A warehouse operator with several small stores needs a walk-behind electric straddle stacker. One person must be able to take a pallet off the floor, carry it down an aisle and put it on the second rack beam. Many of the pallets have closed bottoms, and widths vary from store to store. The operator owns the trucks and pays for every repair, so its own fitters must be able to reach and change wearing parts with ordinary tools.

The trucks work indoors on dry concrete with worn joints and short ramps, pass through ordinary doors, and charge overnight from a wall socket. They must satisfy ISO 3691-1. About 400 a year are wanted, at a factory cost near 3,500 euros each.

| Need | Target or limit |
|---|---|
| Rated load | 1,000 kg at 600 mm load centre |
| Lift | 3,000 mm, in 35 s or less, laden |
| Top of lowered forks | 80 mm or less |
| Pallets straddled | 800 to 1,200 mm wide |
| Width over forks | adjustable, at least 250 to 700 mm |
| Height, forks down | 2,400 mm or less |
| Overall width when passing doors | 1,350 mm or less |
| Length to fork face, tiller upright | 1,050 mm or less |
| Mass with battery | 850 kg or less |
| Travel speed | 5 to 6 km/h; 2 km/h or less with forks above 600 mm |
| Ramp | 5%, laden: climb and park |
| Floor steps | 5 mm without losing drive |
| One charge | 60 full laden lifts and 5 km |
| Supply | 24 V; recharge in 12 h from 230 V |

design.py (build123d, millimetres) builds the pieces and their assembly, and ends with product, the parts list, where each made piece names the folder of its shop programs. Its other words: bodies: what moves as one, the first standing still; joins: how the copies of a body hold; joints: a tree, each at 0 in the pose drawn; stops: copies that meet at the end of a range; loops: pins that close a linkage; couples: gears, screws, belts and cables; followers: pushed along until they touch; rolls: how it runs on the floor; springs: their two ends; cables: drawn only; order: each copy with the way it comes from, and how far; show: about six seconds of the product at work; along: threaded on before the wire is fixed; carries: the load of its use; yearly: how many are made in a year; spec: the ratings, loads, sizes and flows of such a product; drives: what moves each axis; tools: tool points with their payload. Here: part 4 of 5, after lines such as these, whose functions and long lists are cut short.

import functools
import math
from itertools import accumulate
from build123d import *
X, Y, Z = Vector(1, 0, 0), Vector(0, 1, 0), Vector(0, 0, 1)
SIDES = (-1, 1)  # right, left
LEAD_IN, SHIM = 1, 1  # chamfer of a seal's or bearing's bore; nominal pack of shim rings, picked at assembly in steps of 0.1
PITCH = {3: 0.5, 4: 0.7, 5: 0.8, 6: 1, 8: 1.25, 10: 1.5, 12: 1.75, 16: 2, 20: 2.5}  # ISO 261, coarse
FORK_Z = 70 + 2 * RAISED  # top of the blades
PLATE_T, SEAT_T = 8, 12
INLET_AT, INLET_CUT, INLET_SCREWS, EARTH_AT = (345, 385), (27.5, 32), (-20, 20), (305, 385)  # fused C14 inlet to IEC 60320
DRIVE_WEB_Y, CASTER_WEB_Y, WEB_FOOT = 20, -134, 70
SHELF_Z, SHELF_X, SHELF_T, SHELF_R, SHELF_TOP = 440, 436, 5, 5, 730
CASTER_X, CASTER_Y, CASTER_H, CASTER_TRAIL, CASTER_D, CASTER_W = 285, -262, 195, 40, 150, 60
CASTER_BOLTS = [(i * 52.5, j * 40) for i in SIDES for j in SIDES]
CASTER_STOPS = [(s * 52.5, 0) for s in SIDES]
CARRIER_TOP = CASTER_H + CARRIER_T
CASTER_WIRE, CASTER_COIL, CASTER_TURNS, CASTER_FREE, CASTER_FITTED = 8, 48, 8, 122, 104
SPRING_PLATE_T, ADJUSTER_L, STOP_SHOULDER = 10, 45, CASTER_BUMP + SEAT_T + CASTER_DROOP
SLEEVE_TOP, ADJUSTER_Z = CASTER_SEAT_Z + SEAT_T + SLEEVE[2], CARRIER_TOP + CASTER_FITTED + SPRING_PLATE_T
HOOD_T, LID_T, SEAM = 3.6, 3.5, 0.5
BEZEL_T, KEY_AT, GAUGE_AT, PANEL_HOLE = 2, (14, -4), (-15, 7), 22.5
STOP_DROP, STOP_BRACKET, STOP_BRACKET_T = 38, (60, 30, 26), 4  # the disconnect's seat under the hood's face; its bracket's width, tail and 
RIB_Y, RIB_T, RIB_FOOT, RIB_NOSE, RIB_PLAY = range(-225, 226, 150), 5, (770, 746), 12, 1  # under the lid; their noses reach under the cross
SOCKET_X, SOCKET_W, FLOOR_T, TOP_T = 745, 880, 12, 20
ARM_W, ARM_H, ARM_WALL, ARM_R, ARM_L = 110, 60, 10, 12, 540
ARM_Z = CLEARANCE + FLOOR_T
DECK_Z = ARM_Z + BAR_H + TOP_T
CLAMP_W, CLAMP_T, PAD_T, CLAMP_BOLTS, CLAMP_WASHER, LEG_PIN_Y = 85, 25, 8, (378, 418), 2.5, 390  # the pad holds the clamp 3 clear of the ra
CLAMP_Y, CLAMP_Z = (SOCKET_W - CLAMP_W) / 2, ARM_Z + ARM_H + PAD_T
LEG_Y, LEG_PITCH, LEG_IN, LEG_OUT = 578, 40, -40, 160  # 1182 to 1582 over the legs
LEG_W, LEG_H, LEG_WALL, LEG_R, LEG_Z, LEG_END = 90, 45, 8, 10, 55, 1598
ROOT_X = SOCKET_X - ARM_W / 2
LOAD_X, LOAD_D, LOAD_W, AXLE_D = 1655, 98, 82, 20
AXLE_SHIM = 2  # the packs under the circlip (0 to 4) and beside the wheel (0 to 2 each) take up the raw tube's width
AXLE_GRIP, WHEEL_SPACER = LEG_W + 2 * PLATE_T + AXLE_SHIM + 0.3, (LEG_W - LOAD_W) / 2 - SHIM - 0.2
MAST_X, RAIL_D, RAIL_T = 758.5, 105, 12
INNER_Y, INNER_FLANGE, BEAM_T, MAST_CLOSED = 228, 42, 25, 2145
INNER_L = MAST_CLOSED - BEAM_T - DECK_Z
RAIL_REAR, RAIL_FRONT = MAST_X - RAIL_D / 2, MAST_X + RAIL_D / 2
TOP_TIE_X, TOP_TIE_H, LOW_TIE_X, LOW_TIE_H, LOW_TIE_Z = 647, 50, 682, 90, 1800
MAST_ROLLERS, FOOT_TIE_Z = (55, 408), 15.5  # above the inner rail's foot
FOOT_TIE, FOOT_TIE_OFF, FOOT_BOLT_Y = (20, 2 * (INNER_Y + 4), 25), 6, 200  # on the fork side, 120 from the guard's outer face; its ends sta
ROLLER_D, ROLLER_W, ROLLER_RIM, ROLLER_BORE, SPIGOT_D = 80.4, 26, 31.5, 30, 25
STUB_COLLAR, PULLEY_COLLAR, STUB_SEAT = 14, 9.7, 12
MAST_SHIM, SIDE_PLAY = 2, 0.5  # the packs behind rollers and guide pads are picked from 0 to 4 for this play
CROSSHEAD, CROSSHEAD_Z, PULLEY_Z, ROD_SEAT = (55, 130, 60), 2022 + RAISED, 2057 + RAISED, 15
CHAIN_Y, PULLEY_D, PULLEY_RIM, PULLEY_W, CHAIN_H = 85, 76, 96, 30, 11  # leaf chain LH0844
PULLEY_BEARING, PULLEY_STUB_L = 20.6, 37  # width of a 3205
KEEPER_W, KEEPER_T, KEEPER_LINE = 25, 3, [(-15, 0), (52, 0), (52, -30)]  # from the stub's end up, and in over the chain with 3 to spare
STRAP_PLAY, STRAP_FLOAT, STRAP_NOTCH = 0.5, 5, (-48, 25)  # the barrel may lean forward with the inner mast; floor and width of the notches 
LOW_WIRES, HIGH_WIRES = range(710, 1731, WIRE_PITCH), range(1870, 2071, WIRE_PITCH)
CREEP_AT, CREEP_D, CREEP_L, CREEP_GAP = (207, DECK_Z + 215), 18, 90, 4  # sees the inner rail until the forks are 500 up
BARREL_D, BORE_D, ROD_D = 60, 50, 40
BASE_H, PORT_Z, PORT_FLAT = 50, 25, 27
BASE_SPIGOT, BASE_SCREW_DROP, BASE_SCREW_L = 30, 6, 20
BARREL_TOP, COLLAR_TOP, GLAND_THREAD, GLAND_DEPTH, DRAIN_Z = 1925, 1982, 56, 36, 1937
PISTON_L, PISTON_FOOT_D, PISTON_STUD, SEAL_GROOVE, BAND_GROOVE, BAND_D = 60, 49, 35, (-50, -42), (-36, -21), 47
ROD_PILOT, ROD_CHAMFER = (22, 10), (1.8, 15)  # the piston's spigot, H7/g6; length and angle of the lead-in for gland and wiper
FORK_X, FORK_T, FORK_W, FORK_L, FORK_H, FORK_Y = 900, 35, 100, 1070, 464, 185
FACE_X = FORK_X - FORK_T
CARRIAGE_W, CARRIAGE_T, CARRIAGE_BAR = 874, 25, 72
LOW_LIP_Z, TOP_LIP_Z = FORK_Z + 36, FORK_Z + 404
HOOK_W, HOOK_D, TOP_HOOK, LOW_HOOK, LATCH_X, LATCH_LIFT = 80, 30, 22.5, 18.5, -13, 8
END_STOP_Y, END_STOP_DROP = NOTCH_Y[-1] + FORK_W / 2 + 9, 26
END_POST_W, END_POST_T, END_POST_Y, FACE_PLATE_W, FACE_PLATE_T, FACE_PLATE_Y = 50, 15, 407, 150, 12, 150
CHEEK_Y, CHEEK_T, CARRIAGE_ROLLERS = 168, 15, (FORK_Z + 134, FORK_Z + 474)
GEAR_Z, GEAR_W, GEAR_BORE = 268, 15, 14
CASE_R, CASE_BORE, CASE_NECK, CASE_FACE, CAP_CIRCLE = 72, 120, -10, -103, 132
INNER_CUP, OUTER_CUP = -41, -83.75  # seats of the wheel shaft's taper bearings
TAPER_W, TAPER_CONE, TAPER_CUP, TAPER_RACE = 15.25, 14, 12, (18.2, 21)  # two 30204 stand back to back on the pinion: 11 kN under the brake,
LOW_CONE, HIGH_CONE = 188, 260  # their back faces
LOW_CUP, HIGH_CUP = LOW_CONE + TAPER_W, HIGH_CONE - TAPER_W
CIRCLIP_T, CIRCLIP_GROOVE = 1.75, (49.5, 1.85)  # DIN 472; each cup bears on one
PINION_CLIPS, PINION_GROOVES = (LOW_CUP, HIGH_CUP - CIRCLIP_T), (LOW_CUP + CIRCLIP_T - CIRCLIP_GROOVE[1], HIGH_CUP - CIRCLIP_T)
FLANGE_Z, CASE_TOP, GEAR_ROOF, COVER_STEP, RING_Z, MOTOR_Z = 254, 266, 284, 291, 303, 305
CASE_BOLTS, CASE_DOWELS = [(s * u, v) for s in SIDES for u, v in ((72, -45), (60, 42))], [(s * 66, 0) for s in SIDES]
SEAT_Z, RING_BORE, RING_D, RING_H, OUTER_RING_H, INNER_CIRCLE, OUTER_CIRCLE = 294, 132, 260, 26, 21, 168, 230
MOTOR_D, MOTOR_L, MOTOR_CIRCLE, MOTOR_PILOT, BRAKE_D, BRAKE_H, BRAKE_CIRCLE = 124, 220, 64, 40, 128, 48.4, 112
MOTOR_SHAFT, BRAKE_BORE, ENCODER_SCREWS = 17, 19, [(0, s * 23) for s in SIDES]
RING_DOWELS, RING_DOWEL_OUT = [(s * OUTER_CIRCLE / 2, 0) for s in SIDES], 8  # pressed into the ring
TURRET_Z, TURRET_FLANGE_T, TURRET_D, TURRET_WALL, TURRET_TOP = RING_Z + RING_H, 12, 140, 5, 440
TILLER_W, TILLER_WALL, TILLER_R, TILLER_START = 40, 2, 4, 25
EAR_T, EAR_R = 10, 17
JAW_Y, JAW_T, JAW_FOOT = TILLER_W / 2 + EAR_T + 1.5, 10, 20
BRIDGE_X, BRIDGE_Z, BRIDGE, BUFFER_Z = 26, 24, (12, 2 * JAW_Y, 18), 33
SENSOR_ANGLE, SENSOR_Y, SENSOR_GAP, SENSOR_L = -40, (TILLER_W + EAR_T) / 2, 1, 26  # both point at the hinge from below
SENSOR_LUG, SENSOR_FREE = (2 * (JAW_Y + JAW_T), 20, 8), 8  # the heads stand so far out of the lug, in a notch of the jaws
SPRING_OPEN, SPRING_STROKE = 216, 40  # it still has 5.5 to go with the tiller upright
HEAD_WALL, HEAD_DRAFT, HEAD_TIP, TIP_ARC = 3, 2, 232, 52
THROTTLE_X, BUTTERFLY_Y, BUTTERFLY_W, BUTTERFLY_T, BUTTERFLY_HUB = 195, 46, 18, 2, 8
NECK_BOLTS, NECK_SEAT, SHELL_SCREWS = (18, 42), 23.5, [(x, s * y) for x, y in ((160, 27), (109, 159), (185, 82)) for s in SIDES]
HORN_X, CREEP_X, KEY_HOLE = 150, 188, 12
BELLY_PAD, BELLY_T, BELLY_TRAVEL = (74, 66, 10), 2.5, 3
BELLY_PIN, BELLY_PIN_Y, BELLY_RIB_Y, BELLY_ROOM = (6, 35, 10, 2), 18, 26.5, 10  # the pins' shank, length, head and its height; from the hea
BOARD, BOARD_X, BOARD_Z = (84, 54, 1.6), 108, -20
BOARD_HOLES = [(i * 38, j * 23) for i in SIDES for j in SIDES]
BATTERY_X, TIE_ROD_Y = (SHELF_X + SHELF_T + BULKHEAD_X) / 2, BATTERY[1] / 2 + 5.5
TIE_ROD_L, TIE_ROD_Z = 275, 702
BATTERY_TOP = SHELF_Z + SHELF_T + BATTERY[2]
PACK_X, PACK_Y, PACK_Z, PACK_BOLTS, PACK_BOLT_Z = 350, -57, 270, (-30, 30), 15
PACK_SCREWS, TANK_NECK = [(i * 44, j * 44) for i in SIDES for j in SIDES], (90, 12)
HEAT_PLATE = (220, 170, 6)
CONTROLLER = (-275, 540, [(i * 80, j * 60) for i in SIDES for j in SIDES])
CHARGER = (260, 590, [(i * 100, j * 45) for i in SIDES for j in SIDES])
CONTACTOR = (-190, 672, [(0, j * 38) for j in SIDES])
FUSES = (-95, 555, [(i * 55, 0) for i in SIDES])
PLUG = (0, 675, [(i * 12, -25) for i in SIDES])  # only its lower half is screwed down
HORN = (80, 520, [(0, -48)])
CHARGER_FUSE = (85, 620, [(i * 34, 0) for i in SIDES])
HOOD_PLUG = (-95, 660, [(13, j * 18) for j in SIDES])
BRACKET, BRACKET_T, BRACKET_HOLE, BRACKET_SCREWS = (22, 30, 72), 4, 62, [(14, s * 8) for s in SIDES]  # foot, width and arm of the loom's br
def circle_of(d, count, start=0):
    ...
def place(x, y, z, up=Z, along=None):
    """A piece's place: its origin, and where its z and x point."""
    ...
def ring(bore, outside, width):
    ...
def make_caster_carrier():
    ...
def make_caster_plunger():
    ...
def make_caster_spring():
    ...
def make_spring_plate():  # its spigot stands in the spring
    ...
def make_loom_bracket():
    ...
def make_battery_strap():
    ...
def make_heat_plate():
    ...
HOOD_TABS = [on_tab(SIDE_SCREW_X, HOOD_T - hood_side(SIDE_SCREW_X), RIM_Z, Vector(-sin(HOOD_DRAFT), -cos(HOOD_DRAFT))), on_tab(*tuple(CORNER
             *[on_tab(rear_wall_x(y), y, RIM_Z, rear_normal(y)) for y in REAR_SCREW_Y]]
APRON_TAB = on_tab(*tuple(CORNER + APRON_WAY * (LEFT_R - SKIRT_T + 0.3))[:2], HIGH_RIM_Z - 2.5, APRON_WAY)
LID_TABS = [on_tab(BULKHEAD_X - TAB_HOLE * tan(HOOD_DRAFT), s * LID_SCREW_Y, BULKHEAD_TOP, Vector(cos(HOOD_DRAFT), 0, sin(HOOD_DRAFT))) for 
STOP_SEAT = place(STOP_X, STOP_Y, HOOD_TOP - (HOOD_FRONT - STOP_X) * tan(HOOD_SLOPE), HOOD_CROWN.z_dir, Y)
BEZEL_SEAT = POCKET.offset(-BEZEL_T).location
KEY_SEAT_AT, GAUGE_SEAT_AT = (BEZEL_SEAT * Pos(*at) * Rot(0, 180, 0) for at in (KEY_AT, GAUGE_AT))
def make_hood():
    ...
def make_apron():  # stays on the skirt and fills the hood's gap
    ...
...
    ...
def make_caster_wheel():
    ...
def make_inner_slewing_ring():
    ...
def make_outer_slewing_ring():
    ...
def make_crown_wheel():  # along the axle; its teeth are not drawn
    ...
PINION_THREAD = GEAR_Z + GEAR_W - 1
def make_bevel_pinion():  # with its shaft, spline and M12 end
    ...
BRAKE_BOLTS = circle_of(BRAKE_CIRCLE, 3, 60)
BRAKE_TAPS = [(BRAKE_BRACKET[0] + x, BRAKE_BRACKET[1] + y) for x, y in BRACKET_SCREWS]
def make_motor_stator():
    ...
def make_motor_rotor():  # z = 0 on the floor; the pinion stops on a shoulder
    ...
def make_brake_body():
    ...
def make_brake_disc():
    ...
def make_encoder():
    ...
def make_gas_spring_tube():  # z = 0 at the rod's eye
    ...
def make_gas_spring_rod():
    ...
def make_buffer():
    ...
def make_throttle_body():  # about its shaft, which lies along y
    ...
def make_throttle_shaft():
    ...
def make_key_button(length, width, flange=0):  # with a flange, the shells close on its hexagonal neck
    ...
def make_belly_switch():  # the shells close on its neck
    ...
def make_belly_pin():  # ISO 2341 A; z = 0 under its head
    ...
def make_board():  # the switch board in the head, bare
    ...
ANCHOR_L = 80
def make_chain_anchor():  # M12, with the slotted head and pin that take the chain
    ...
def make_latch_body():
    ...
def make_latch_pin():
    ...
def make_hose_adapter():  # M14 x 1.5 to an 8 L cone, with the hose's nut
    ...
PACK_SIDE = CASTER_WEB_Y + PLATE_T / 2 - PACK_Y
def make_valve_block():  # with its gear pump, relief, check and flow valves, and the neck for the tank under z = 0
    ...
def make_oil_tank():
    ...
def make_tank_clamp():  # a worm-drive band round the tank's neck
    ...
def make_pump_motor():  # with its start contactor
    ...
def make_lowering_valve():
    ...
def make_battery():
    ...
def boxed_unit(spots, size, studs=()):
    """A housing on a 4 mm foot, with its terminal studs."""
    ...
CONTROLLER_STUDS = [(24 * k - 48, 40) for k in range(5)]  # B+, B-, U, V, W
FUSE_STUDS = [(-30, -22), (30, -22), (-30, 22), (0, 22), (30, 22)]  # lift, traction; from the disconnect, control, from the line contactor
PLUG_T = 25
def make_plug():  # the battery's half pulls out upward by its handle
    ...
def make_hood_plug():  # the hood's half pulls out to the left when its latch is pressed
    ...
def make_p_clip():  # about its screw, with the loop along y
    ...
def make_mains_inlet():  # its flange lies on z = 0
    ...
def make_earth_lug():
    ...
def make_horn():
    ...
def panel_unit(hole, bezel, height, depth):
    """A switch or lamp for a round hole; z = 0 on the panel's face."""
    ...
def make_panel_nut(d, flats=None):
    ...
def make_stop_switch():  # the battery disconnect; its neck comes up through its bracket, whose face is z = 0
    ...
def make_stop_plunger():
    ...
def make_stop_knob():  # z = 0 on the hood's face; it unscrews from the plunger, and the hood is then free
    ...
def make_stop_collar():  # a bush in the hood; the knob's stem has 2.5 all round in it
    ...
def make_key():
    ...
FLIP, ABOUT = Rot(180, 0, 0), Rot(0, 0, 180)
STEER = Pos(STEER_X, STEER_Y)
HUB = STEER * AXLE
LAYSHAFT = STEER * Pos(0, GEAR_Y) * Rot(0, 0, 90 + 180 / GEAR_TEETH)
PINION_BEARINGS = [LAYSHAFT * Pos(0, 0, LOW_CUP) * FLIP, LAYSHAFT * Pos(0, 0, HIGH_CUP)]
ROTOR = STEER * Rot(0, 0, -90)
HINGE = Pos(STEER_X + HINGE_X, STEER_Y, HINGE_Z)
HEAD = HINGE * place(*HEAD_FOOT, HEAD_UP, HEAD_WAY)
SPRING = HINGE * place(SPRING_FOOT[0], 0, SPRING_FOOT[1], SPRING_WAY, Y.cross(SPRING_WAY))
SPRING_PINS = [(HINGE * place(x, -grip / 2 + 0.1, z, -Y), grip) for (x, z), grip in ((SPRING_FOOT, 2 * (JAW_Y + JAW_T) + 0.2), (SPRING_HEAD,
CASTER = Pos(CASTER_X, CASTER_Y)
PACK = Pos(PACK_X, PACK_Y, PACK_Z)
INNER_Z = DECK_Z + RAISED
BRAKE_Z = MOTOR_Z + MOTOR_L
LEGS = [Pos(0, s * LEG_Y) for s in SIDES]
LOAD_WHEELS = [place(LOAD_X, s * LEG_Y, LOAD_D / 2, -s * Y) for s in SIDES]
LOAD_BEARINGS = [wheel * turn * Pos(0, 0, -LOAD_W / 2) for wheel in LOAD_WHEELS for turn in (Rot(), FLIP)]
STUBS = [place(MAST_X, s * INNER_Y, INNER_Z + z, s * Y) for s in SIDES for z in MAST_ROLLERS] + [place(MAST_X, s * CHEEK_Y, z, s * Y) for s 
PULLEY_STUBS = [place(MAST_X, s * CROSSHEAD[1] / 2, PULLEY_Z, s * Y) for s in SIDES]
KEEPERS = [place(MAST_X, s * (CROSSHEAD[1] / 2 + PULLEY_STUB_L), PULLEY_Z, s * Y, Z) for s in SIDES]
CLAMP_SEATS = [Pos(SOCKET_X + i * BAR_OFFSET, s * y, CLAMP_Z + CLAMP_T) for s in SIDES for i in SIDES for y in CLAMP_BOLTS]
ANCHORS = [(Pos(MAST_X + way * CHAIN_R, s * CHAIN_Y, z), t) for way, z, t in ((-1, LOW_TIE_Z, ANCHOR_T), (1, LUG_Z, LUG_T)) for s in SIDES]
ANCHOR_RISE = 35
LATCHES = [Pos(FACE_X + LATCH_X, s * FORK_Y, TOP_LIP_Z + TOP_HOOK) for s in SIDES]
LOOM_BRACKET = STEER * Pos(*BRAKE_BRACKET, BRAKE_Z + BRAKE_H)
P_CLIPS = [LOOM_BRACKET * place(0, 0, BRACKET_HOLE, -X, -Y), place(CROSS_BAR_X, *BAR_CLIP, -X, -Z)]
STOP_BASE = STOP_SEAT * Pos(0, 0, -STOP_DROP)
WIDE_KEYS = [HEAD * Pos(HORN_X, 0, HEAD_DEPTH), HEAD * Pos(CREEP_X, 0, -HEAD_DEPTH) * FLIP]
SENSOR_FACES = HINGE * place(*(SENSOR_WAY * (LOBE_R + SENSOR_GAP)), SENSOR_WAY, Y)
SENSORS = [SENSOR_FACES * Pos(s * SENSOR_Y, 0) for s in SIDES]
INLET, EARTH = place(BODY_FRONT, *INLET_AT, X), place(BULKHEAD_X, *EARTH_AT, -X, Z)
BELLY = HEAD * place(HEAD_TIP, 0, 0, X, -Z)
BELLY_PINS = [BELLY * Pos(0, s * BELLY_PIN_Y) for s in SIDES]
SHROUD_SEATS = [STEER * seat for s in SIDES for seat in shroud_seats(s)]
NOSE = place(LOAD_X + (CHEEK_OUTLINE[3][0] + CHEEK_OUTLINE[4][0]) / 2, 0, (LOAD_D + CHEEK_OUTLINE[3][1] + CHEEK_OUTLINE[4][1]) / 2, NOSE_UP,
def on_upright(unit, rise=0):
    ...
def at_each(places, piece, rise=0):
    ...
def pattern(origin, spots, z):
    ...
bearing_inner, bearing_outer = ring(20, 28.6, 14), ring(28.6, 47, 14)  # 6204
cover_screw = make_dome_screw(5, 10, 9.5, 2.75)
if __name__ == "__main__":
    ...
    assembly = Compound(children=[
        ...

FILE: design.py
        *at_each([place(MAST_X - PORT_FLAT, 0, DECK_Z + PORT_Z, -X), PACK * place(52, 25, 26, X)], make_hose_adapter()),  # Hose adapter
        Pos(MAST_X, 0, LOW_TIE_Z) * make_anchor_block(),  # Anchor block-1
        Pos(MAST_X + STRAP_FLOAT, 0, LOW_TIE_Z) * make_cylinder_strap(),  # Cylinder strap-1
        *at_each([place(LOW_TIE_X, s * STRAP_R, LOW_TIE_Z, -X) for s in SIDES], make_nut(12, LOCK_NUTS[12])),  # Strap nut
        *at_each([place(MAST_X + STRAP_NOTCH[0], s * STRAP_R, LOW_TIE_Z, X, Z) for s in SIDES], make_nut(12)),  # Inner strap nut
        *at_each([spot for spot, _ in ANCHORS], make_chain_anchor(), ANCHOR_RISE),  # Chain anchor
        *[spot * turn * Pos(0, 0, t / 2) * make_nut(12) for spot, t in ANCHORS for turn in (Rot(), FLIP)],  # Anchor nut
        *[spot * FLIP * Pos(0, 0, t / 2 + NUTS[12][1]) * make_nut(12, LOCK_NUTS[12]) for spot, t in ANCHORS],  # Anchor lock nut

        *at_each([Pos(MAST_X, -INNER_Y, INNER_Z), Pos(MAST_X, INNER_Y, INNER_Z) * ABOUT], make_inner_rail()),  # Inner rail
        Pos(MAST_X, 0, INNER_Z + INNER_L) * make_top_beam(),  # Top beam-1
        Pos(RAIL_FRONT, 0, INNER_Z + FOOT_TIE_Z) * make_foot_tie(),  # Foot tie-1
        *at_each([place(RAIL_FRONT + FOOT_TIE[0] / 2, s * FOOT_BOLT_Y, INNER_Z + FOOT_TIE_Z, X) for s in SIDES], make_cap_screw(10, 20)),  # Foot bolt
        Pos(MAST_X, 0, CROSSHEAD_Z) * make_crosshead(),  # Crosshead-1
        Pos(MAST_X, 0, CROSSHEAD_Z + CROSSHEAD[2]) * make_crosshead_post(),  # Crosshead post-1
        place(MAST_X + ROD_D / 2 + 8, 0, CROSSHEAD_Z + ROD_SEAT / 2, X) * make_set_screw(8),  # Rod screw-1
        *at_each(PULLEY_STUBS, make_pulley_stub()),  # Pulley stub
        *at_each(PULLEY_STUBS, ring(25, 34, PULLEY_BEARING), PULLEY_COLLAR),  # Pulley bearing inner
        *at_each(PULLEY_STUBS, ring(34.06, 52, PULLEY_BEARING), PULLEY_COLLAR),  # Pulley bearing outer
        *at_each(PULLEY_STUBS, make_chain_pulley(), CHAIN_Y - CROSSHEAD[1] / 2),  # Chain pulley
        *at_each(PULLEY_STUBS, make_circlip(23.9, 30, 1.2), PULLEY_COLLAR + PULLEY_BEARING + 0.05),  # Pulley circlip
        *at_each(PULLEY_STUBS, make_circlip(47, 55, 2), PULLEY_COLLAR + PULLEY_BEARING + 0.05),  # Hub circlip
        *at_each(KEEPERS, make_chain_keeper()),  # Chain keeper
        *at_each(KEEPERS, make_cap_screw(8, 16), KEEPER_T),  # Keeper screw
        *at_each(STUBS, make_roller_stub()),  # Roller stub
        *at_each(STUBS, ring(ROLLER_BORE, 46, ROLLER_W), STUB_COLLAR + MAST_SHIM),  # Mast roller inner
        *at_each(STUBS, ring(46.06, ROLLER_D, ROLLER_RIM), STUB_COLLAR + MAST_SHIM),  # Mast roller outer
        *at_each(STUBS, ring(ROLLER_BORE + 0.1, 42, MAST_SHIM), STUB_COLLAR),  # Roller shim

        Pos(FACE_X, 0, TOP_LIP_Z) * make_upper_bar(),  # Upper bar-1
        Pos(FACE_X, 0, LOW_LIP_Z) * FLIP * make_lower_bar(),  # Lower bar-1
        *at_each([Pos(FACE_X - CARRIAGE_T / 2, s * END_POST_Y) for s in SIDES], make_end_post(), LOW_LIP_Z + CARRIAGE_BAR),  # End post
        *at_each([Pos(FACE_PLATE_X, s * FACE_PLATE_Y) for s in SIDES], make_face_plate(), LOW_LIP_Z + CARRIAGE_BAR),  # Face plate
        *at_each([Pos(MAST_X, s * (CHEEK_Y - CHEEK_T / 2)) for s in SIDES], make_carriage_cheek()),  # Carriage cheek
        *at_each([ANCHORS[2][0] * FLIP, ANCHORS[3][0]], make_chain_lug()),  # Chain lug
        *at_each([place(FACE_X, s * END_STOP_Y, TOP_LIP_Z - END_STOP_DROP, X) for s in SIDES], make_cap_screw(12, 40)),  # End stop
        *at_each([place(FACE_X - CARRIAGE_T, s * END_STOP_Y, TOP_LIP_Z - END_STOP_DROP, -X) for s in SIDES], make_nut(12)),  # End stop nut
        *at_each([Pos(FORK_X, s * FORK_Y, FORK_Z) for s in SIDES], make_fork()),  # Fork
        *at_each([Pos(FACE_X, s * FORK_Y, TOP_LIP_Z) for s in SIDES], make_upper_hook()),  # Upper hook
        *at_each([Pos(FACE_X, s * FORK_Y, LOW_LIP_Z - 1) * FLIP for s in SIDES], make_lower_hook()),  # Lower hook
        *at_each(LATCHES, make_latch_body()),  # Latch body
        *at_each(LATCHES, make_latch_pin()),  # Latch pin

        *at_each([Pos(SOCKET_X, -CLAMP_Y) * ABOUT, Pos(SOCKET_X, CLAMP_Y)], make_leg_clamp(), CLAMP_Z),  # Leg clamp
        *at_each([Pos(SOCKET_X, -CLAMP_Y) * ABOUT, Pos(SOCKET_X, CLAMP_Y)], make_clamp_pad(), CLAMP_Z - PAD_T),  # Clamp pad
        *at_each(CLAMP_SEATS, ring(13, 24, CLAMP_WASHER)),  # Clamp washer
        *at_each(CLAMP_SEATS, make_cap_screw(12, 50), CLAMP_WASHER),  # Clamp bolt
        *at_each([Pos(SOCKET_X, s * LEG_PIN_Y) for s in SIDES], make_leg_pin(), CLAMP_Z + CLAMP_T),  # Leg pin
        *at_each([Pos(SOCKET_X, s * LEG_PIN_Y) for s in SIDES], make_split_ring(), CLAMP_Z + CLAMP_T + 63.5),  # Pin ring
        *at_each([place(SOCKET_X, s * (LEG_Y + LEG_W / 2), ARM_Z + ARM_H / 2, -s * Y) for s in SIDES], make_leg_arm()),  # Leg arm
        *at_each([leg * place(ROOT_X + ARM_W, 0, LEG_Z + LEG_H / 2, X) for leg in LEGS], make_leg_bar()),  # Leg bar
        *at_each([Pos(ROOT_X, s * (LEG_Y + (LEG_W + PLATE_T) / 2)) for s in SIDES], make_outer_root()),  # Outer root
        *at_each([Pos(ROOT_X, s * (LEG_Y - (LEG_W + PLATE_T) / 2)) for s in SIDES], make_inner_root()),  # Inner root
        *at_each([leg * Pos(ROOT_X) for leg in LEGS], make_root_cap()),  # Root cap
        *at_each([leg * Pos(LOAD_X, i * (LEG_W + PLATE_T) / 2, LOAD_D / 2) for leg in LEGS for i in SIDES], make_wheel_cheek()),  # Wheel cheek
        *at_each([leg * NOSE for leg in LEGS], make_leg_nose()),  # Leg nose
        *at_each(LOAD_WHEELS, make_load_wheel()),  # Load wheel
        *at_each(LOAD_BEARINGS, bearing_inner),  # Wheel bearing inner
        *at_each(LOAD_BEARINGS, bearing_outer),  # Wheel bearing outer
        *at_each([spot * FLIP for spot in LOAD_BEARINGS], make_wheel_spacer()),  # Wheel spacer
        *at_each([spot * FLIP for spot in LOAD_BEARINGS], ring(20.1, 28, SHIM), WHEEL_SPACER),  # Wheel shim
        *at_each(LOAD_WHEELS, make_load_axle(), -LEG_W / 2 - PLATE_T),  # Load axle
        *at_each(LOAD_WHEELS, ring(20.1, 28, AXLE_SHIM), LEG_W / 2 + PLATE_T + 0.1),  # Axle shim
        *at_each(LOAD_WHEELS, make_circlip(19, 25, 1.2), LEG_W / 2 + PLATE_T + AXLE_SHIM + 0.35),  # Axle circlip

        CASTER * Pos(0, 0, CASTER_H) * make_caster_plate(),  # Caster plate-1
        CASTER * ABOUT * make_caster_fork(),  # Caster fork-1
        CASTER * place(CASTER_TRAIL, 0, CASTER_D / 2, Y) * make_caster_wheel(),  # Caster wheel-1
        *at_each(pattern(CASTER, CASTER_BOLTS, CARRIER_TOP), make_cap_screw(10, 30)),  # Caster bolt
        CASTER * Pos(0, 0, CASTER_H) * make_caster_carrier(),  # Caster carrier-1
        CASTER * Pos(0, 0, CARRIER_TOP) * make_caster_plunger(),  # Caster plunger-1
        CASTER * Pos(0, 0, CARRIER_TOP) * make_caster_spring(),  # Caster spring-1
        CASTER * Pos(0, 0, CARRIER_TOP + CASTER_FITTED) * make_spring_plate(),  # Spring plate-1
        CASTER * Pos(0, 0, ADJUSTER_Z + ADJUSTER_L) * make_hexagon_bolt(16, ADJUSTER_L),  # Caster adjuster-1
        CASTER * Pos(0, 0, SLEEVE_TOP + SEAT_T) * make_nut(16),  # Adjuster nut-1
        *at_each(pattern(CASTER, CASTER_STOPS, CARRIER_TOP), make_shoulder_screw(STOP_SHOULDER, 16), STOP_SHOULDER),  # Caster stop

        STEER * make_gear_case(),  # Gear case-1
        STEER * make_gear_cover(),  # Gear cover-1
        *at_each(pattern(STEER, CASE_BOLTS, CASE_BOLT_Z), make_cap_screw(8, 25)),  # Case bolt
        *at_each(pattern(STEER, CASE_DOWELS, CASE_TOP - 11), rod(6, 20)),  # Case dowel
        HUB * make_bearing_cap(),  # Bearing cap-1
        *at_each([spot * FLIP for spot in pattern(HUB, CAP_SCREWS, CAP_FLANGE)], make_cap_screw(6, 20)),  # Cap screw
        *at_each([spot * FLIP for spot in pattern(HUB, OIL_PLUGS, CAP_FLANGE)], make_screw_plug()),  # Oil plug
        HUB * Pos(0, 0, sum(CAP_GROOVE[1:]) / 2) * make_o_ring(CAP_GROOVE[0], 1.15, 1.5),  # Cap O-ring-1
        HUB * Pos(0, 0, CAP_END) * make_end_plug(),  # End plug-1
        HUB * make_wheel_shaft(),  # Wheel shaft-1
        HUB * Pos(0, 0, INNER_CUP) * make_taper_cup(72, 15, 29, 33),  # Inner cup-1
        HUB * Pos(0, 0, INNER_CUP) * make_taper_cone(34.97, 18.25, 17, 15, 29, 33),  # Inner cone-1
        HUB * Pos(0, 0, OUTER_CUP) * FLIP * make_taper_cup(52, 13, 21, 24),  # Outer cup-1
        HUB * Pos(0, 0, OUTER_CUP) * FLIP * make_taper_cone(25, 16.25, 15, 13, 21, 24),  # Outer cone-1
        HUB * Pos(0, 0, CASE_NECK - 8.5) * ring(45, 72.2, 8),  # Shaft seal-1
        HUB * make_crown_wheel(),  # Crown wheel-1
        HUB * Pos(0, 0, CROWN_HUB[0]) * ring(35.1, 45, SHIM),  # Crown shim-1
        HUB * Pos(0, 0, CROWN_HUB[1] - SHIM) * ring(25.1, 35, SHIM),  # Cone shim-1
        HUB * Pos(0, 0, SHAFT_END) * FLIP * make_shaft_retainer(),  # Shaft retainer-1
        HUB * Pos(0, 0, SHAFT_END - 5) * FLIP * make_cap_screw(10, 25),  # Retainer screw-1
        *at_each(pattern(HUB, STUDS, HUB_FACE), make_wheel_stud()),  # Wheel stud
        HUB * make_drive_wheel(),  # Drive wheel-1
        *at_each(pattern(HUB, STUDS, HUB_FACE + 12), make_flange_nut()),  # Wheel nut
        LAYSHAFT * make_bevel_pinion(),  # Bevel pinion-1
        *at_each(PINION_BEARINGS, make_taper_cone(20, TAPER_W, TAPER_CONE, TAPER_CUP, *TAPER_RACE)),  # Pinion bearing inner
        *at_each(PINION_BEARINGS, make_taper_cup(47, TAPER_CUP, *TAPER_RACE)),  # Pinion bearing outer
        LAYSHAFT * Pos(0, 0, LOW_CONE + TAPER_CONE) * make_bearing_spacer(),  # Bearing spacer-1
        LAYSHAFT * Pos(0, 0, LOW_CUP + CIRCLIP_T) * ring(SPACER_D, 47.2, 7),  # Pinion seal-1
        *at_each([LAYSHAFT * Pos(0, 0, z) for z in (LOW_CONE, HIGH_CONE - TAPER_CONE)], ring(20.1, 28, SHIM), -SHIM),  # Pinion shim
        *at_each([LAYSHAFT * Pos(0, 0, z) for z in PINION_CLIPS], make_circlip(42, CIRCLIP_GROOVE[0], CIRCLIP_T)),  # Bore circlip
        LAYSHAFT * Pos(0, 0, GEAR_Z) * make_spur_gear(),  # Spur gear-1
        LAYSHAFT * Pos(0, 0, GEAR_Z + GEAR_W) * make_flange_nut(),  # Gear nut-1
        ROTOR * Pos(0, 0, GEAR_Z) * make_motor_pinion(),  # Motor pinion-1
        STEER * Pos(0, 0, MOTOR_Z) * make_motor_stator(),  # Motor stator-1
        ROTOR * make_motor_rotor(),  # Motor rotor-1
        *at_each([spot * FLIP for spot in pattern(STEER, MOTOR_BOLTS, MOTOR_BOLT_Z)], make_cap_screw(6, 25)),  # Motor bolt
        STEER * Pos(0, 0, BRAKE_Z) * make_brake_body(),  # Brake body-1
        STEER * Pos(0, 0, BRAKE_Z) * make_brake_disc(),  # Brake disc-1
        *at_each(pattern(STEER, BRAKE_BOLTS, BRAKE_Z + BRAKE_H), make_cap_screw(6, 60)),  # Brake screw
        STEER * Pos(0, 0, BRAKE_Z + BRAKE_H) * make_encoder(),  # Encoder-1
        *at_each(pattern(STEER, ENCODER_SCREWS, BRAKE_Z + BRAKE_H + 3), make_cap_screw(4, 10)),  # Encoder screw
        STEER * Pos(0, 0, RING_Z) * make_inner_slewing_ring(),  # Inner slewing ring-1
        STEER * Pos(0, 0, SEAT_Z + SEAT_T) * make_outer_slewing_ring(),  # Outer slewing ring-1
        *at_each(pattern(STEER, circle_of(OUTER_CIRCLE, 8, 22.5), SEAT_Z + SEAT_T + OUTER_RING_H - 9), make_cap_screw(8, 20)),  # Ring screw
        *at_each(pattern(STEER, STEER_STOPS, SEAT_Z + SEAT_T + OUTER_RING_H), make_cap_screw(8, 20)),  # Steering stop
        *at_each(pattern(STEER, RING_DOWELS, SEAT_Z + SEAT_T - RING_DOWEL_OUT), rod(6, 20)),  # Ring dowel

        STEER * Pos(0, 0, TURRET_Z) * make_turret_flange(),  # Turret flange-1
        STEER * Pos(0, 0, TUBE_Z) * make_turret_tube(),  # Turret tube-1
        *at_each(pattern(STEER, RING_BOLTS, TUBE_Z), make_cap_screw(8, 50)),  # Turret bolt
        *at_each([HINGE * Pos(0, s * (JAW_Y + JAW_T / 2)) for s in SIDES], make_hinge_jaw()),  # Hinge jaw
        HINGE * Pos(BRIDGE_X, 0, BRIDGE_Z) * make_hinge_bridge(),  # Hinge bridge-1
        HINGE * place(BRIDGE_X, 0, BUFFER_Z, -X) * make_buffer(),  # Tiller buffer-1
        SENSOR_FACES * Pos(0, 0, SENSOR_FREE) * make_sensor_lug(),  # Sensor lug-1
        *at_each(SENSORS, rod(8, SENSOR_L)),  # Tiller sensor
        *at_each(SENSORS, make_panel_nut(8), SENSOR_FREE + SENSOR_LUG[2]),  # Tiller sensor nut
        *at_each([HINGE * place(0, s * JAW_Y, 0, -s * Y) for s in SIDES], make_hinge_bush()),  # Hinge bush
        *at_each([HINGE * place(0, s * (TILLER_W / 2 + EAR_T + 12), 0, s * Y) for s in SIDES], make_shoulder_screw(12, 12)),  # Hinge screw
        STEER * make_right_shroud(),  # Right shroud-1
        STEER * make_left_shroud(),  # Left shroud-1
        *at_each(SHROUD_SEATS, make_shroud_post(), TURRET_D / 2 - SHROUD_SEAT_R),  # Shroud post
        *at_each(SHROUD_SEATS, cover_screw, 0.08),  # Shroud screw
        HINGE * make_tiller_arm(),  # Tiller arm-1
        *at_each([HINGE * Pos(0, s * (TILLER_W + EAR_T) / 2) for s in SIDES], make_tiller_ear()),  # Tiller ear
        SPRING * make_gas_spring_tube(),  # Gas spring tube-1
        SPRING * make_gas_spring_rod(),  # Gas spring rod-1
        SPRING_PINS[0][0] * make_clevis_pin(SPRING_PINS[0][1]),  # Long spring pin-1
        SPRING_PINS[1][0] * make_clevis_pin(SPRING_PINS[1][1]),  # Short spring pin-1
        *[spot * Pos(0, 0, -grip - 0.925) * make_e_clip() for spot, grip in SPRING_PINS],  # Spring clip

        HEAD * make_front_shell(),  # Front shell-1
        HEAD * FLIP * make_rear_shell(),  # Rear shell-1
        *at_each([HEAD * Pos(x, 0, -NECK_SEAT) * FLIP for x in NECK_BOLTS], make_cap_screw(6, 55)),  # Neck bolt
        *at_each([HEAD * Pos(x, 0, NECK_SEAT) for x in NECK_BOLTS], make_nut(6)),  # Neck nut
        *at_each([spot * FLIP for spot in pattern(HEAD, SHELL_SCREWS, -HEAD_WALL)], make_dome_screw(4.2, 13, 8, 3.5, 3.4)),  # Head screw
        HEAD * Pos(BOARD_X, 0, BOARD_Z) * make_board(),  # Tiller board-1
        *at_each(pattern(HEAD * Pos(BOARD_X), BOARD_HOLES, BOARD_Z + BOARD[2]) + pattern(HEAD, THROTTLE_SCREWS, -12), make_dome_screw(2.9, 9.5, 5.5, 2.4, 2.3)),  # Board screw
        HEAD * Pos(THROTTLE_X) * make_throttle_body(),  # Throttle body-1
        HEAD * Pos(THROTTLE_X) * make_throttle_shaft(),  # Throttle shaft-1
        *at_each([HEAD * place(THROTTLE_X, s * BUTTERFLY_Y, 0, s * Y) for s in SIDES], make_butterfly()),  # Butterfly
        BELLY * make_belly_switch(),  # Belly switch-1
        BELLY * Pos(0, 0, -8) * rod(6, 8 + BELLY_ROOM),  # Belly plunger-1
        BELLY * Pos(0, 0, BELLY_TRAVEL - TIP_ARC) * make_belly_pad(),  # Belly pad-1
        *at_each(BELLY_PINS, make_belly_pin(), BELLY_PIN_X - HEAD_TIP),  # Belly pin
        *at_each(BELLY_PINS, make_belly_spring()),  # Belly spring
        *at_each(WIDE_KEYS, make_key_button(24, 46)),  # Wide key
        *at_each([key * FLIP for key in WIDE_KEYS], make_panel_nut(KEY_HOLE), HEAD_WALL),  # Key nut
        *at_each([HEAD * wing_key(s).location for s in SIDES], make_key_button(26, 14, 17)),  # Lift key

        PACK * make_valve_block(),  # Valve block-1
        PACK * make_oil_tank(),  # Oil tank-1
        PACK * Pos(0, 0, 1.5 - TANK_NECK[1]) * make_tank_clamp(),  # Tank clamp-1
        PACK * make_pump_motor(),  # Pump motor-1
        PACK * make_lowering_valve(),  # Lowering valve-1
        *at_each(pattern(PACK, PACK_SCREWS, 60), make_cap_screw(6, 20)),  # Pack screw
        *at_each([place(PACK_X + dx, CASTER_WEB_Y - PLATE_T / 2, PACK_Z + PACK_BOLT_Z, -Y) for dx in PACK_BOLTS], make_cap_screw(10, 25)),  # Pack bolt
        Pos(BATTERY_X, 0, SHELF_Z + SHELF_T) * make_battery(),  # Battery-1
        Pos(BATTERY_X, 0, BATTERY_TOP) * make_battery_strap(),  # Battery strap-1
        *at_each([Pos(BATTERY_X, s * TIE_ROD_Y, TIE_ROD_Z) for s in SIDES], make_stud(8, TIE_ROD_L)),  # Tie rod
        *at_each([place(BATTERY_X, s * TIE_ROD_Y, z, up) for z, up in ((BATTERY_TOP + SHELF_T, Z), (SHELF_Z, -Z)) for s in SIDES], make_nut(8, LOCK_NUTS[8])),  # Tie nut
        on_upright(CONTROLLER) * make_heat_plate(),  # Heat plate-1
        on_upright(CONTROLLER, HEAT_PLATE[2]) * boxed_unit(CONTROLLER[2], (146, 134, 50), CONTROLLER_STUDS),  # Controller-1
        on_upright(CHARGER) * boxed_unit(CHARGER[2], (184, 110, 56)),  # Charger-1
        on_upright(CONTACTOR) * boxed_unit(CONTACTOR[2], (56, 62, 44), [(s * 15, 15) for s in SIDES]),  # Contactor-1
        on_upright(FUSES) * boxed_unit(FUSES[2], (96, 80, 30), FUSE_STUDS),  # Fuse block-1

        on_upright(PLUG) * make_plug(),  # Battery plug-1
        on_upright(HORN) * make_horn(),  # Horn-1
        on_upright(CHARGER_FUSE) * boxed_unit(CHARGER_FUSE[2], (50, 24, 22), [(s * 14, 0) for s in SIDES]),  # Charger fuse-1
        on_upright(HOOD_PLUG) * make_hood_plug(),  # Hood plug-1
        *at_each(pattern(on_upright(CONTROLLER), CONTROLLER[2], HEAT_PLATE[2] + 4), make_cap_screw(5, 16)),  # Controller screw
        *at_each([spot for unit in (CHARGER, CONTACTOR, FUSES, HORN, CHARGER_FUSE, HOOD_PLUG) for spot in pattern(on_upright(unit), unit[2], 4)], make_cap_screw(5, 10)),  # Unit screw
        *at_each(pattern(on_upright(PLUG), PLUG[2], PLUG_T), make_cap_screw(5, 30)),  # Plug screw
        LOOM_BRACKET * make_loom_bracket(),  # Loom bracket-1
        *at_each(pattern(LOOM_BRACKET, BRACKET_SCREWS, BRACKET_T), make_cap_screw(5, 10)),  # Bracket screw
        *at_each(P_CLIPS, make_p_clip()),  # Loom clip
        *at_each(P_CLIPS, make_cap_screw(5, 8), 2),  # Clip screw
        INLET * make_mains_inlet(),  # Mains inlet-1
        *at_each([INLET * Pos(x, 0, 3) for x in INLET_SCREWS], make_sunk_screw()),  # Inlet screw
        EARTH * make_earth_lug(),  # Earth lug-1
        EARTH * Pos(0, 0, 1) * make_cap_screw(5, 8),  # Earth screw-1

        make_hood(),  # Hood-1
        make_battery_lid(),  # Battery lid-1
        *at_each([Pos(0, y) for y in RIB_Y], make_lid_rib()),  # Lid rib
        make_apron(),  # Apron-1
        *at_each(HOOD_TABS + LID_TABS + [APRON_TAB], cover_screw, HOOD_T + 0.02),  # Cover screw
        BEZEL_SEAT * make_key_bezel(),  # Key bezel-1
        KEY_SEAT_AT * panel_unit(22, 28, 4, 40),  # Key switch-1
        KEY_SEAT_AT * Pos(0, 0, 4) * Rot(0, 0, 60) * make_key(),  # Key-1
        GAUGE_SEAT_AT * panel_unit(16, 20, 2, 30),  # Battery gauge-1
        GAUGE_SEAT_AT * Pos(0, 0, -BEZEL_T - HOOD_T) * FLIP * make_panel_nut(16),  # Gauge nut-1
        STOP_BASE * make_stop_switch(),  # Stop switch-1
        STOP_BASE * make_stop_plunger(),  # Stop plunger-1
        STOP_SEAT * make_stop_collar(),  # Stop collar-1
        STOP_SEAT * make_stop_knob(),  # Stop knob-1
        *at_each([KEY_SEAT_AT * Pos(0, 0, -BEZEL_T - HOOD_T) * FLIP, STOP_SEAT * Pos(0, 0, -HOOD_T) * FLIP, STOP_BASE], make_panel_nut(22)),  # Panel nut
    ])


# ======== Product

GREY, FORK_GREY, YELLOW, RED = "#56575a paint", "#77787b paint", "#ffc800 plastic", "#d8283c plastic"
DARK, ZINC, BARE = "#3c3d40 plastic", "zinc steel", "ground steel"
S235, S355, C45 = "mild steel S235", "structural steel S355", "steel C45"
HANDS = ("right", "left")


def made(material, finish, *names, **words):
    return {name: {"folder": name.lower().replace(" ", "_"), "material": material, "finish": finish, **words} for name in names}


def standard(what, *names, finish=ZINC):
    return {name: {"bought": what, "finish": finish} for name in names}


def unit(what, grams, finish, material, name, *threads, **words):
    return {name: {"bought": what, "grams": grams, "finish": finish, "material": material, **({"threads": list(threads)} if threads else {}), **words}}


def thread(male, d, start, end, pitch=None):
    return {"male": male, "d": d, "pitch": pitch or PITCH[d], "from": list(start), "to": list(end)}


def on_axis(male, d, z0, z1, pitch=None):
    return thread(male, d, (0, 0, z0), (0, 0, z1), pitch)


def tapped_at(d, spots, z0, z1):
    return [thread(False, d, (x, y, z0), (x, y, z1)) for x, y in spots]


def n(name, *numbers):
    """Copies by their numbers."""
    return [f"{name}-{k}" for k in numbers or (1,)]


def first(count, name):
    return n(name, *range(1, count + 1))


def one(*names):
    return [f"{name}-1" for name in names]


def two(*names):
    return [f"{name}-{k}" for name in names for k in (1, 2)]


def at(spot):
    return [round(v, 3) for v in (spot.position if isinstance(spot, Location) else Vector(spot))]


BRAKE = "spring-applied brake 16 N m, 24 V 30 W, bore 19, 128 x 48.4"
MOTOR = "AC traction motor 24 V 1.2 kW, 3000 rpm, 3.8 N m, IP54"
BEVELS = "spiral bevel reducer set 7:43, lapped as a pair"
SLEWING = "four-point slewing ring 132 x 260 x 29, sealed"
MAST_ROLLER = "mast roller bearing 30 x 80.4 x 31.5, sealed, its rim taking side thrust"
CASTOR = "heavy swivel castor, top plate 130 x 104, 150 x 60 polyurethane, 600 kg"
POWER_PACK = "hydraulic power pack 24 V 2.2 kW, 2.6 cm3, relief 160 bar, 5 L tank, start contactor, lowering valve"
GAS_SPRING = f"gas spring with eyes 8/18, stroke {SPRING_STROKE}, length {SPRING_OPEN}, 700 N, damped"
LATCH = "fork latch: sprung pin 6 in an M12x1.5 body, 8 travel"
THROTTLE = "throttle potentiometer 5k with neutral switch, spring-centred, through shaft 8"
BELLY_SWITCH = "plunger switch 16 mm, changeover, 24 V 3 A, sprung, trips at 1.5 of 4 mm"
STOP_BUTTON = "emergency battery disconnect switch 24 V 250 A, push to open, pull to close, M22 neck"
KEY_SWITCH = "key switch 22 mm, 24 V 10 A, with key"
STEEL, BEARING_STEEL = "steel C45", "bearing steel 100Cr6"

pieces = {
    **made(S235, GREY, "Skirt", "Bulkhead", "Drive web", "Caster web", "Drive seat", "Caster seat", "Sleeve cap", "Caster carrier", "Battery shelf", "Cover tab", "Mast stay", "Battery stop", "Battery strap", "Top tie", "Lower tie", "Root cap",
           "Guard post", "Guard wire", "Long upright", "Short upright", "Turret flange", "Turret tube", "Shroud post", "Hinge jaw", "Hinge bridge", "Sensor lug", "Tiller arm", "Cross bar", "Stop bracket", "Chain keeper"),
    **made(S355, GREY, "Socket floor", "Socket bar", "Leg stop", "Socket top", "Right rail", "Left rail", "Anchor block", "Inner rail", "Top beam", "Foot tie", "Crosshead", "Crosshead post",
           "Roller stub", "Pulley stub", "Cylinder base", "Barrel", "Barrel collar", "Upper bar", "Lower bar", "End post", "Face plate", "Carriage cheek", "Chain lug",
           "Leg clamp", "Clamp pad", "Leg arm", "Leg bar", "Outer root", "Inner root", "Wheel cheek", "Leg nose", "Tiller ear", "Caster sleeve", "Caster plunger"),
    **made("alloy steel 42CrMo4", FORK_GREY, "Fork"),
    **made(S355, FORK_GREY, "Upper hook", "Lower hook"),
    **made(S235, ZINC, "Guard clip", "Wheel spacer", "Guide shim", "Spring plate", "Loom bracket"),
    **made("spring steel", "steel", "Caster spring", "Belly spring"),
    **made(S355, ZINC, "Cylinder strap"),
    **made(C45, ZINC, "Leg pin"),
    **made(C45, GREY, "Load axle"),
    **made(C45, "blackened steel", "Chain pulley"),
    **made(C45, "chrome", "Piston rod"),
    **made("cast iron", GREY, "Gland", "Gear case", "Bearing cap"),
    **made(C45, "steel", "Piston"),
    **made("aluminium 6061-T6", "aluminium", "Gear cover", "Heat plate"),
    **made("alloy steel 42CrMo4", BARE, "Wheel shaft"),
    **made(C45, BARE, "Bearing spacer"),
    **made("case-hardening steel 16MnCr5", "steel", "Spur gear", "Motor pinion"),
    **made(S235, "steel", "Shaft retainer", "Stop tube"),
    **made("acetal (POM)", "black plastic", "Guide pad"),
    **made("ABS", YELLOW, "Hood", "Battery lid"),
    **made("ABS", "black plastic", "Key bezel", "Lid rib"),
    **made("aluminium 5052-H32", "aluminium", "Data plate"),
    **made("ABS", YELLOW, "Right shroud", "Left shroud", "Apron"),
    **made("PA6-GF30", YELLOW, "Butterfly"),
    **made("PA6-GF30", DARK, "Front shell", "Rear shell"),
    **made("ABS", RED, "Belly pad"),
    **made("FR4", "green", "Tiller board"),

    **standard("ISO7380 M3x6", "Data screw"), **standard("ISO7380 M6x20", "Guard screw"), **standard("ISO7380 M5x10", "Cover screw", "Shroud screw"),
    **standard("ISO4762 M4x10", "Encoder screw"), **standard("ISO4762 M4x20", "Limit screw"),
    **standard("ISO10642 M3x10", "Inlet screw"), **standard("ISO4762 M5x8", "Earth screw", "Clip screw"), **standard("GLAND M12", "Cable gland", finish="black plastic"),
    **standard("ISO4762 M5x10", "Unit screw", "Bracket screw"), **standard("ISO4762 M5x16", "Controller screw"), **standard("ISO4762 M5x30", "Plug screw"), **standard("ISO4762 M6x60", "Brake screw"),
    **standard("ISO4762 M6x20", "Cap screw", "Pack screw"), **standard("ISO4762 M6x25", "Motor bolt"), **standard("ISO4762 M6x55", "Neck bolt", finish="blackened steel"),
    **standard("ISO4762 M8x16", "Keeper screw", finish="blackened steel"), **standard("ISO7089 M12", "Clamp washer", finish="blackened steel"),
    **standard("ISO4762 M8x20", "Ring screw", "Steering stop"), **standard("ISO4762 M8x25", "Case bolt"), **standard("ISO4762 M8x40", "Guide screw", finish="blackened steel"), **standard("ISO4762 M8x50", "Turret bolt"),
    **standard("ISO4762 M10x20", "Foot bolt"), **standard("ISO4762 M10x25", "Pack bolt"), **standard("ISO4762 M10x30", "Caster bolt"), **standard("ISO4762 M12x40", "End stop"), **standard("ISO4762 M12x50", "Clamp bolt", finish="blackened steel"),
    **standard("ISO4032 M12", "Anchor nut", "End stop nut", "Inner strap nut"), **standard("ISO7040 M12", "Strap nut", finish="blackened steel"), **standard("ISO7040 M8", "Tie nut"), **standard("ISO7040 M12", "Anchor lock nut"), **standard("ISO7040 M6", "Neck nut"),
    **standard("ISO4026 M8x8", "Rod screw"), **standard(f"ISO4026 M8x{BASE_SCREW_L}", "Base screw"), **standard(f"ROD M8x{TIE_ROD_L}", "Tie rod"), **standard("ISO2338 6x20", "Case dowel", "Ring dowel", finish=BARE),
    **standard(f"ISO4017 M16x{ADJUSTER_L}", "Caster adjuster"), **standard("ISO4035 M16", "Adjuster nut"),
    **standard("TAPPING 4.2x13", "Head screw"), **standard("TAPPING 2.9x9.5", "Board screw"), **standard("DIN6799 7", "Spring clip"), **standard("ORING 46x2.5", "Gland O-ring", finish="black rubber"),
    **standard("ORING 116x1.5", "Cap O-ring", finish="black rubber"),
    **unit("socket screw M10x25 with locking patch, DIN 267-28", 25, ZINC, "alloy steel 42CrMo4", "Retainer screw", on_axis(True, 10, 0, -25)),
    **standard("BEARING 6204", "Wheel bearing inner", "Wheel bearing outer", finish=BARE),
    **unit("flange nut DIN 6923 M12", 21, ZINC, STEEL, "Wheel nut", on_axis(False, 12, 0, 12)), **unit("all-metal flange lock nut DIN 6927 M12", 21, ZINC, STEEL, "Gear nut", on_axis(False, 12, 0, 12)),
    **unit("collar wheel stud M12, 10.9, with locking patch", 38, ZINC, "alloy steel 42CrMo4", "Wheel stud", on_axis(True, 12, 0, -11), on_axis(True, 12, STUD_COLLAR[1], 28)),
    **unit(f"shoulder screw ISO 7379 12 x {STOP_SHOULDER}, M10, with locking patch", 49, "blackened steel", "alloy steel 42CrMo4", "Caster stop", on_axis(True, 10, -STOP_SHOULDER, -STOP_SHOULDER - 16)),
    **unit("shim ring 30 x 42 x 2, DIN 988", 11, "steel", STEEL, "Roller shim"), **unit("shim ring 35 x 45 x 1, DIN 988", 5, "steel", STEEL, "Crown shim"),
    **unit("shim ring 25 x 35 x 1, DIN 988", 3.7, "steel", STEEL, "Cone shim"), **unit("shim ring 20 x 28 x 1, DIN 988", 2.4, "steel", STEEL, "Pinion shim"),
    **unit("shim ring 20 x 28 x 1, DIN 988", 2.4, ZINC, STEEL, "Wheel shim"), **unit("shim ring 20 x 28 x 2, DIN 988", 4.7, ZINC, STEEL, "Axle shim"),
    **unit("clevis pin ISO 2341 A, 6 x 35, with a knurled end", 9, ZINC, STEEL, "Belly pin"),
    **unit("shoulder screw ISO 7379 12 x 12, M10, with locking patch", 30, "blackened steel", "alloy steel 42CrMo4", "Hinge screw", on_axis(True, 10, -12, -24)),
    **unit("flanged composite bush 12 x 14 x 11", 4, "bronze", "phosphor bronze", "Hinge bush"),
    **unit("grooved clevis pin 8 x 86", 35, ZINC, STEEL, "Long spring pin"), **unit("grooved clevis pin 8 x 43", 18, ZINC, STEEL, "Short spring pin"),
    **unit("circlip for a 20 shaft, 1.2 thick, DIN 471", 1.3, "blackened steel", "spring steel", "Axle circlip"),
    **unit("circlip for a 25 shaft, 1.2 thick, DIN 471", 1.9, "blackened steel", "spring steel", "Pulley circlip", flexible=True),
    **unit("circlip for a 47 bore, 1.75 thick, DIN 472", 6, "blackened steel", "spring steel", "Bore circlip", flexible=True),
    **unit("circlip for a 52 bore, 2 thick, DIN 472", 8, "blackened steel", "spring steel", "Hub circlip", flexible=True),
    **unit("split ring 32", 5, ZINC, "spring steel", "Pin ring"),
    **unit("screw plug DIN 908 M10x1, with sealing ring", 8, ZINC, STEEL, "Oil plug", on_axis(True, 10, 0, -8, 1)),
    **unit("double-row ball bearing 3205 2RS, 25 x 52 x 20.6", 65, BARE, BEARING_STEEL, "Pulley bearing inner"), **unit("double-row ball bearing 3205 2RS, 25 x 52 x 20.6", 115, BARE, BEARING_STEEL, "Pulley bearing outer"),
    **unit(MAST_ROLLER, 190, BARE, BEARING_STEEL, "Mast roller inner"), **unit(MAST_ROLLER, 790, BARE, BEARING_STEEL, "Mast roller outer"),
    **unit("tapered roller bearing 35 x 72 x 18.25 (30207)", 105, BARE, BEARING_STEEL, "Inner cup"), **unit("tapered roller bearing 35 x 72 x 18.25 (30207)", 215, BARE, BEARING_STEEL, "Inner cone"),
    **unit("tapered roller bearing 25 x 52 x 16.25 (30205)", 50, BARE, BEARING_STEEL, "Outer cup"), **unit("tapered roller bearing 25 x 52 x 16.25 (30205)", 100, BARE, BEARING_STEEL, "Outer cone"),
    **unit("tapered roller bearing 20 x 47 x 15.25 (30204)", 42, BARE, BEARING_STEEL, "Pinion bearing outer"), **unit("tapered roller bearing 20 x 47 x 15.25 (30204)", 82, BARE, BEARING_STEEL, "Pinion bearing inner"),
    **unit("shaft seal 45 x 72 x 8, NBR", 30, "black rubber", "rubber NBR", "Shaft seal"), **unit("shaft seal 28 x 47 x 7, NBR", 12, "black rubber", "rubber NBR", "Pinion seal"), **unit("end cap seal 52 x 6, NBR", 14, "black rubber", "rubber NBR", "End plug"),
    **unit("U-cup piston seal 40 x 50 x 7, polyurethane", 5, "blue plastic", "TPU", "Piston seal"), **unit("clip-on split guide band 47 x 50 x 15", 8, "black plastic", "acetal (POM)", "Guide band", flexible=True),
    **unit("rod wiper 40 x 50 x 7, NBR", 6, "black rubber", "rubber NBR", "Rod wiper"),
    **unit("hose adapter M14x1.5 to 8 L, with face seal and hose-burst valve", 55, ZINC, STEEL, "Hose adapter", on_axis(True, 14, 0, -12, 1.5)),
    **unit("worm-drive hose clip 90-110, DIN 3017", 30, "steel", "stainless steel 304", "Tank clamp"), **unit("drain elbow M10x1", 35, "blackened steel", STEEL, "Drain elbow", on_axis(True, 10, 0, -6, 1)),
    **unit("chain anchor M12 for leaf chain LH0844, 8.8", 130, "blackened steel", "alloy steel 42CrMo4", "Chain anchor", on_axis(True, 12, 0, -ANCHOR_L)),
    **unit(LATCH, 16, ZINC, STEEL, "Latch body", on_axis(True, 12, 0, 0.5 - TOP_HOOK, 1.5)), **unit(LATCH, 16, "black plastic", STEEL, "Latch pin"),
    **unit("load roller 98 x 82, polyurethane on steel, 900 kg", 1700, "#b5372e plastic", STEEL, "Load wheel"),
    **unit("drive wheel 250 x 70, polyurethane on iron, 5 holes on 80, 1200 kg", 7500, "#b5372e plastic", "cast iron", "Drive wheel"),
    **unit(CASTOR, 1700, GREY, S235, "Caster plate", *tapped_at(10, CASTER_BOLTS, 0, -14)), **unit(CASTOR, 1900, GREY, S235, "Caster fork"), **unit(CASTOR, 2600, "#b5372e plastic", "cast iron", "Caster wheel"),
    **unit(SLEWING, 3300, "steel", BEARING_STEEL, "Inner slewing ring"), **unit(SLEWING, 3400, "steel", BEARING_STEEL, "Outer slewing ring", *tapped_at(8, STEER_STOPS, OUTER_RING_H, 0)),
    **unit(BEVELS, 1000, "steel", "case-hardening steel 16MnCr5", "Crown wheel"),
    **unit(BEVELS, 290, "steel", "case-hardening steel 16MnCr5", "Bevel pinion", on_axis(True, 12, PINION_THREAD, PINION_THREAD + 15.7)),
    **unit(MOTOR, 8500, "black paint", "aluminium A380", "Motor stator", *tapped_at(6, MOTOR_BOLTS, 0, 14), *tapped_at(6, BRAKE_BOLTS, MOTOR_L, MOTOR_L - 14)), **unit(MOTOR, 4500, "steel", STEEL, "Motor rotor"),
    **unit(BRAKE, 2900, ZINC, STEEL, "Brake body", *tapped_at(4, ENCODER_SCREWS, BRAKE_H, BRAKE_H - 10), *tapped_at(5, BRAKE_TAPS, BRAKE_H, BRAKE_H - 10)), **unit(BRAKE, 255, "steel", STEEL, "Brake disc"),
    **unit("hollow-shaft incremental encoder 5 V, 64 pulses", 60, "black plastic", "PA6-GF30", "Encoder"),
    **unit(GAS_SPRING, 95, "black paint", S235, "Gas spring tube"), **unit(GAS_SPRING, 75, "chrome", STEEL, "Gas spring rod"),
    **unit("rubber buffer 14 x 6, M4 stud", 3, "black rubber", "rubber NR", "Tiller buffer", on_axis(True, 4, 0, -10)),
    **unit("inductive proximity sensor M8x1, short barrel, flush, 2 mm range, PNP normally open, 24 V, IP67", 10, "nickel", "brass C360", "Tiller sensor", on_axis(True, 8, 0, SENSOR_L, 1)),
    **unit("sensor nut M8x1", 4, "nickel", "brass C360", "Tiller sensor nut", on_axis(False, 8, 0, 5, 1)),
    **unit(THROTTLE, 25, "black plastic", "PA6-GF30", "Throttle body"), **unit(THROTTLE, 45, "steel", "stainless steel 304", "Throttle shaft"),
    **unit(BELLY_SWITCH, 14, "black plastic", "PA6-GF30", "Belly switch"), **unit(BELLY_SWITCH, 4, "steel", "stainless steel 304", "Belly plunger"),
    **unit("push button 46 x 24, M12x1 neck, 24 V 1 A, IP65", 10, YELLOW, "PC", "Wide key", on_axis(True, 12, 0, -14, 1)), **unit("panel nut M12x1", 1, "black plastic", "PA6", "Key nut", on_axis(False, 12, 0, 5, 1)),
    **unit("push button 26 x 14, 24 V 1 A, IP65", 6, "#b4c4dc plastic", "PC", "Lift key"),
    **unit(POWER_PACK, 3200, "aluminium", "aluminium 6061-T6", "Valve block", *[thread(False, 10, (dx, PACK_SIDE, PACK_BOLT_Z), (dx, PACK_SIDE + 18, PACK_BOLT_Z)) for dx in PACK_BOLTS], thread(False, 14, (52, 25, 26), (36, 25, 26), 1.5),
           *tapped_at(6, PACK_SCREWS, 52, 38)),
    **unit(POWER_PACK, 4700, "white plastic", "HDPE", "Oil tank"), **unit(POWER_PACK, 8200, "black paint", S235, "Pump motor"), **unit(POWER_PACK, 350, "black plastic", STEEL, "Lowering valve"),
    **unit("lead-acid traction battery 24 V 120 Ah, 753 x 178 x 240", 90000, "#2b2b2e plastic", "PP", "Battery"),
    **unit("AC traction controller 24 V 150 A, CAN, with coil and brake drivers", 1500, "black plastic", "PA6-GF30", "Controller"),
    **unit("on-board charger 230 V to 24 V 15 A, isolated, with drive inhibit", 2200, "aluminium", "aluminium A380", "Charger"),
    **unit("IEC appliance inlet C14, 10 A, with fuse, screwed, 4.8 mm tabs", 18, "black plastic", "PA6", "Mains inlet"), **unit("toothed earth ring terminal M5", 2, "nickel", "copper", "Earth lug"),
    **unit("hinged cable clip, 3 mm wire to 5 mm cable", 1, "black plastic", "PA6", "Lead clip"), **unit("rubber-lined P-clip 22 mm, DIN 3016", 14, "black plastic", S235, "Loom clip"),
    **unit("line contactor 24 V 250 A", 480, "black plastic", "PA6-GF30", "Contactor"), **unit("fuse block 24 V: 150 A traction, 175 A lift, 10 A control", 240, "black plastic", "PA6-GF30", "Fuse block"),
    **unit("battery connector 175 A, keyed, both halves", 240, "red plastic", "PC", "Battery plug"), **unit("horn 24 V 1.5 A", 210, "black paint", S235, "Horn"),
    **unit("fuse holder 24 V with a 25 A strip fuse", 45, "black plastic", "PA6-GF30", "Charger fuse"), **unit("connector 6-way, 24 V 13 A, keyed and latching, both halves, with foot", 25, "black plastic", "PA6", "Hood plug"),
    **unit("inductive proximity switch, block with slots, flush, 4 mm range, normally closed, 24 V, IP67", 50, "black plastic", "PBT-GF30", "Limit switch"),
    **unit("inductive proximity sensor M18x1, 8 mm range, 24 V, IP67", 80, "nickel", "brass C360", "Creep sensor", on_axis(True, CREEP_D, 0, CREEP_L, 1)), **unit("sensor nut M18x1", 9, "nickel", "brass C360", "Sensor nut", on_axis(False, CREEP_D, 0, 5, 1)),
    **unit(KEY_SWITCH, 60, "nickel", "zinc", "Key switch", on_axis(True, 22, 0, -20, 1.5)), **unit(KEY_SWITCH, 9, "brass", "brass C360", "Key"),
    **unit("battery gauge and hour meter 16 mm, 24 V", 20, "black plastic", "PC", "Battery gauge", on_axis(True, 16, 0, -20, 1)),
    **unit(STOP_BUTTON, 380, "black plastic", "PA6-GF30", "Stop switch", on_axis(True, 22, 6, -STOP_BRACKET_T, 1.5)), **unit(STOP_BUTTON, 25, "steel", "stainless steel 304", "Stop plunger", on_axis(True, 8, 24, 12)),
    **unit("mushroom knob 46 mm on a 12 mm stem, M8", 25, RED, "PA6", "Stop knob", on_axis(False, 8, 12 - STOP_DROP, 26 - STOP_DROP)), **unit("panel bush M22x1.5, bore 17", 4, RED, "PA6", "Stop collar", on_axis(True, 22, 0, -10, 1.5)),
    **unit("panel nut M22x1.5", 3, "black plastic", "PA6", "Panel nut", on_axis(False, 22, 0, 5, 1.5)), **unit("panel nut M16x1", 2, "black plastic", "PA6", "Gauge nut", on_axis(False, 16, 0, 5, 1)),
}
# Threads between made pieces, and for studs.
pieces["Gland"]["threads"], pieces["Barrel collar"]["threads"] = [on_axis(True, GLAND_THREAD, -4, -18, 1.5)], [on_axis(False, GLAND_THREAD, 0, -20, 1.5)]
pieces["Piston"]["threads"], pieces["Piston rod"]["threads"] = [on_axis(True, 20, ROD_PILOT[1] + 5, PISTON_STUD)], [on_axis(False, 20, ROD_BORE, ROD_THREAD)]
pieces["Wheel shaft"]["threads"] = tapped_at(12, STUDS, HUB_FACE, HUB_FACE - 12)
pieces["Battery shelf"]["threads"] = tapped_at(8, [(BATTERY_X - SHELF_X, s * TIE_ROD_Y) for s in SIDES], SHELF_T, 0)

WIRE_COUNT = len(LOW_WIRES) + len(HIGH_WIRES)
LOW_GUARD, HIGH_GUARD = first(WIRE_COUNT, "Guard wire")[:len(LOW_WIRES)], first(WIRE_COUNT, "Guard wire")[len(LOW_WIRES):]
PAIRS = {1: (1, 2), 2: (3, 4)}  # the copies of each side, where a side has two


def rollers(*numbers):
    return [f"{name}-{k}" for name in ("Roller stub", "Roller shim", "Mast roller inner") for k in numbers]
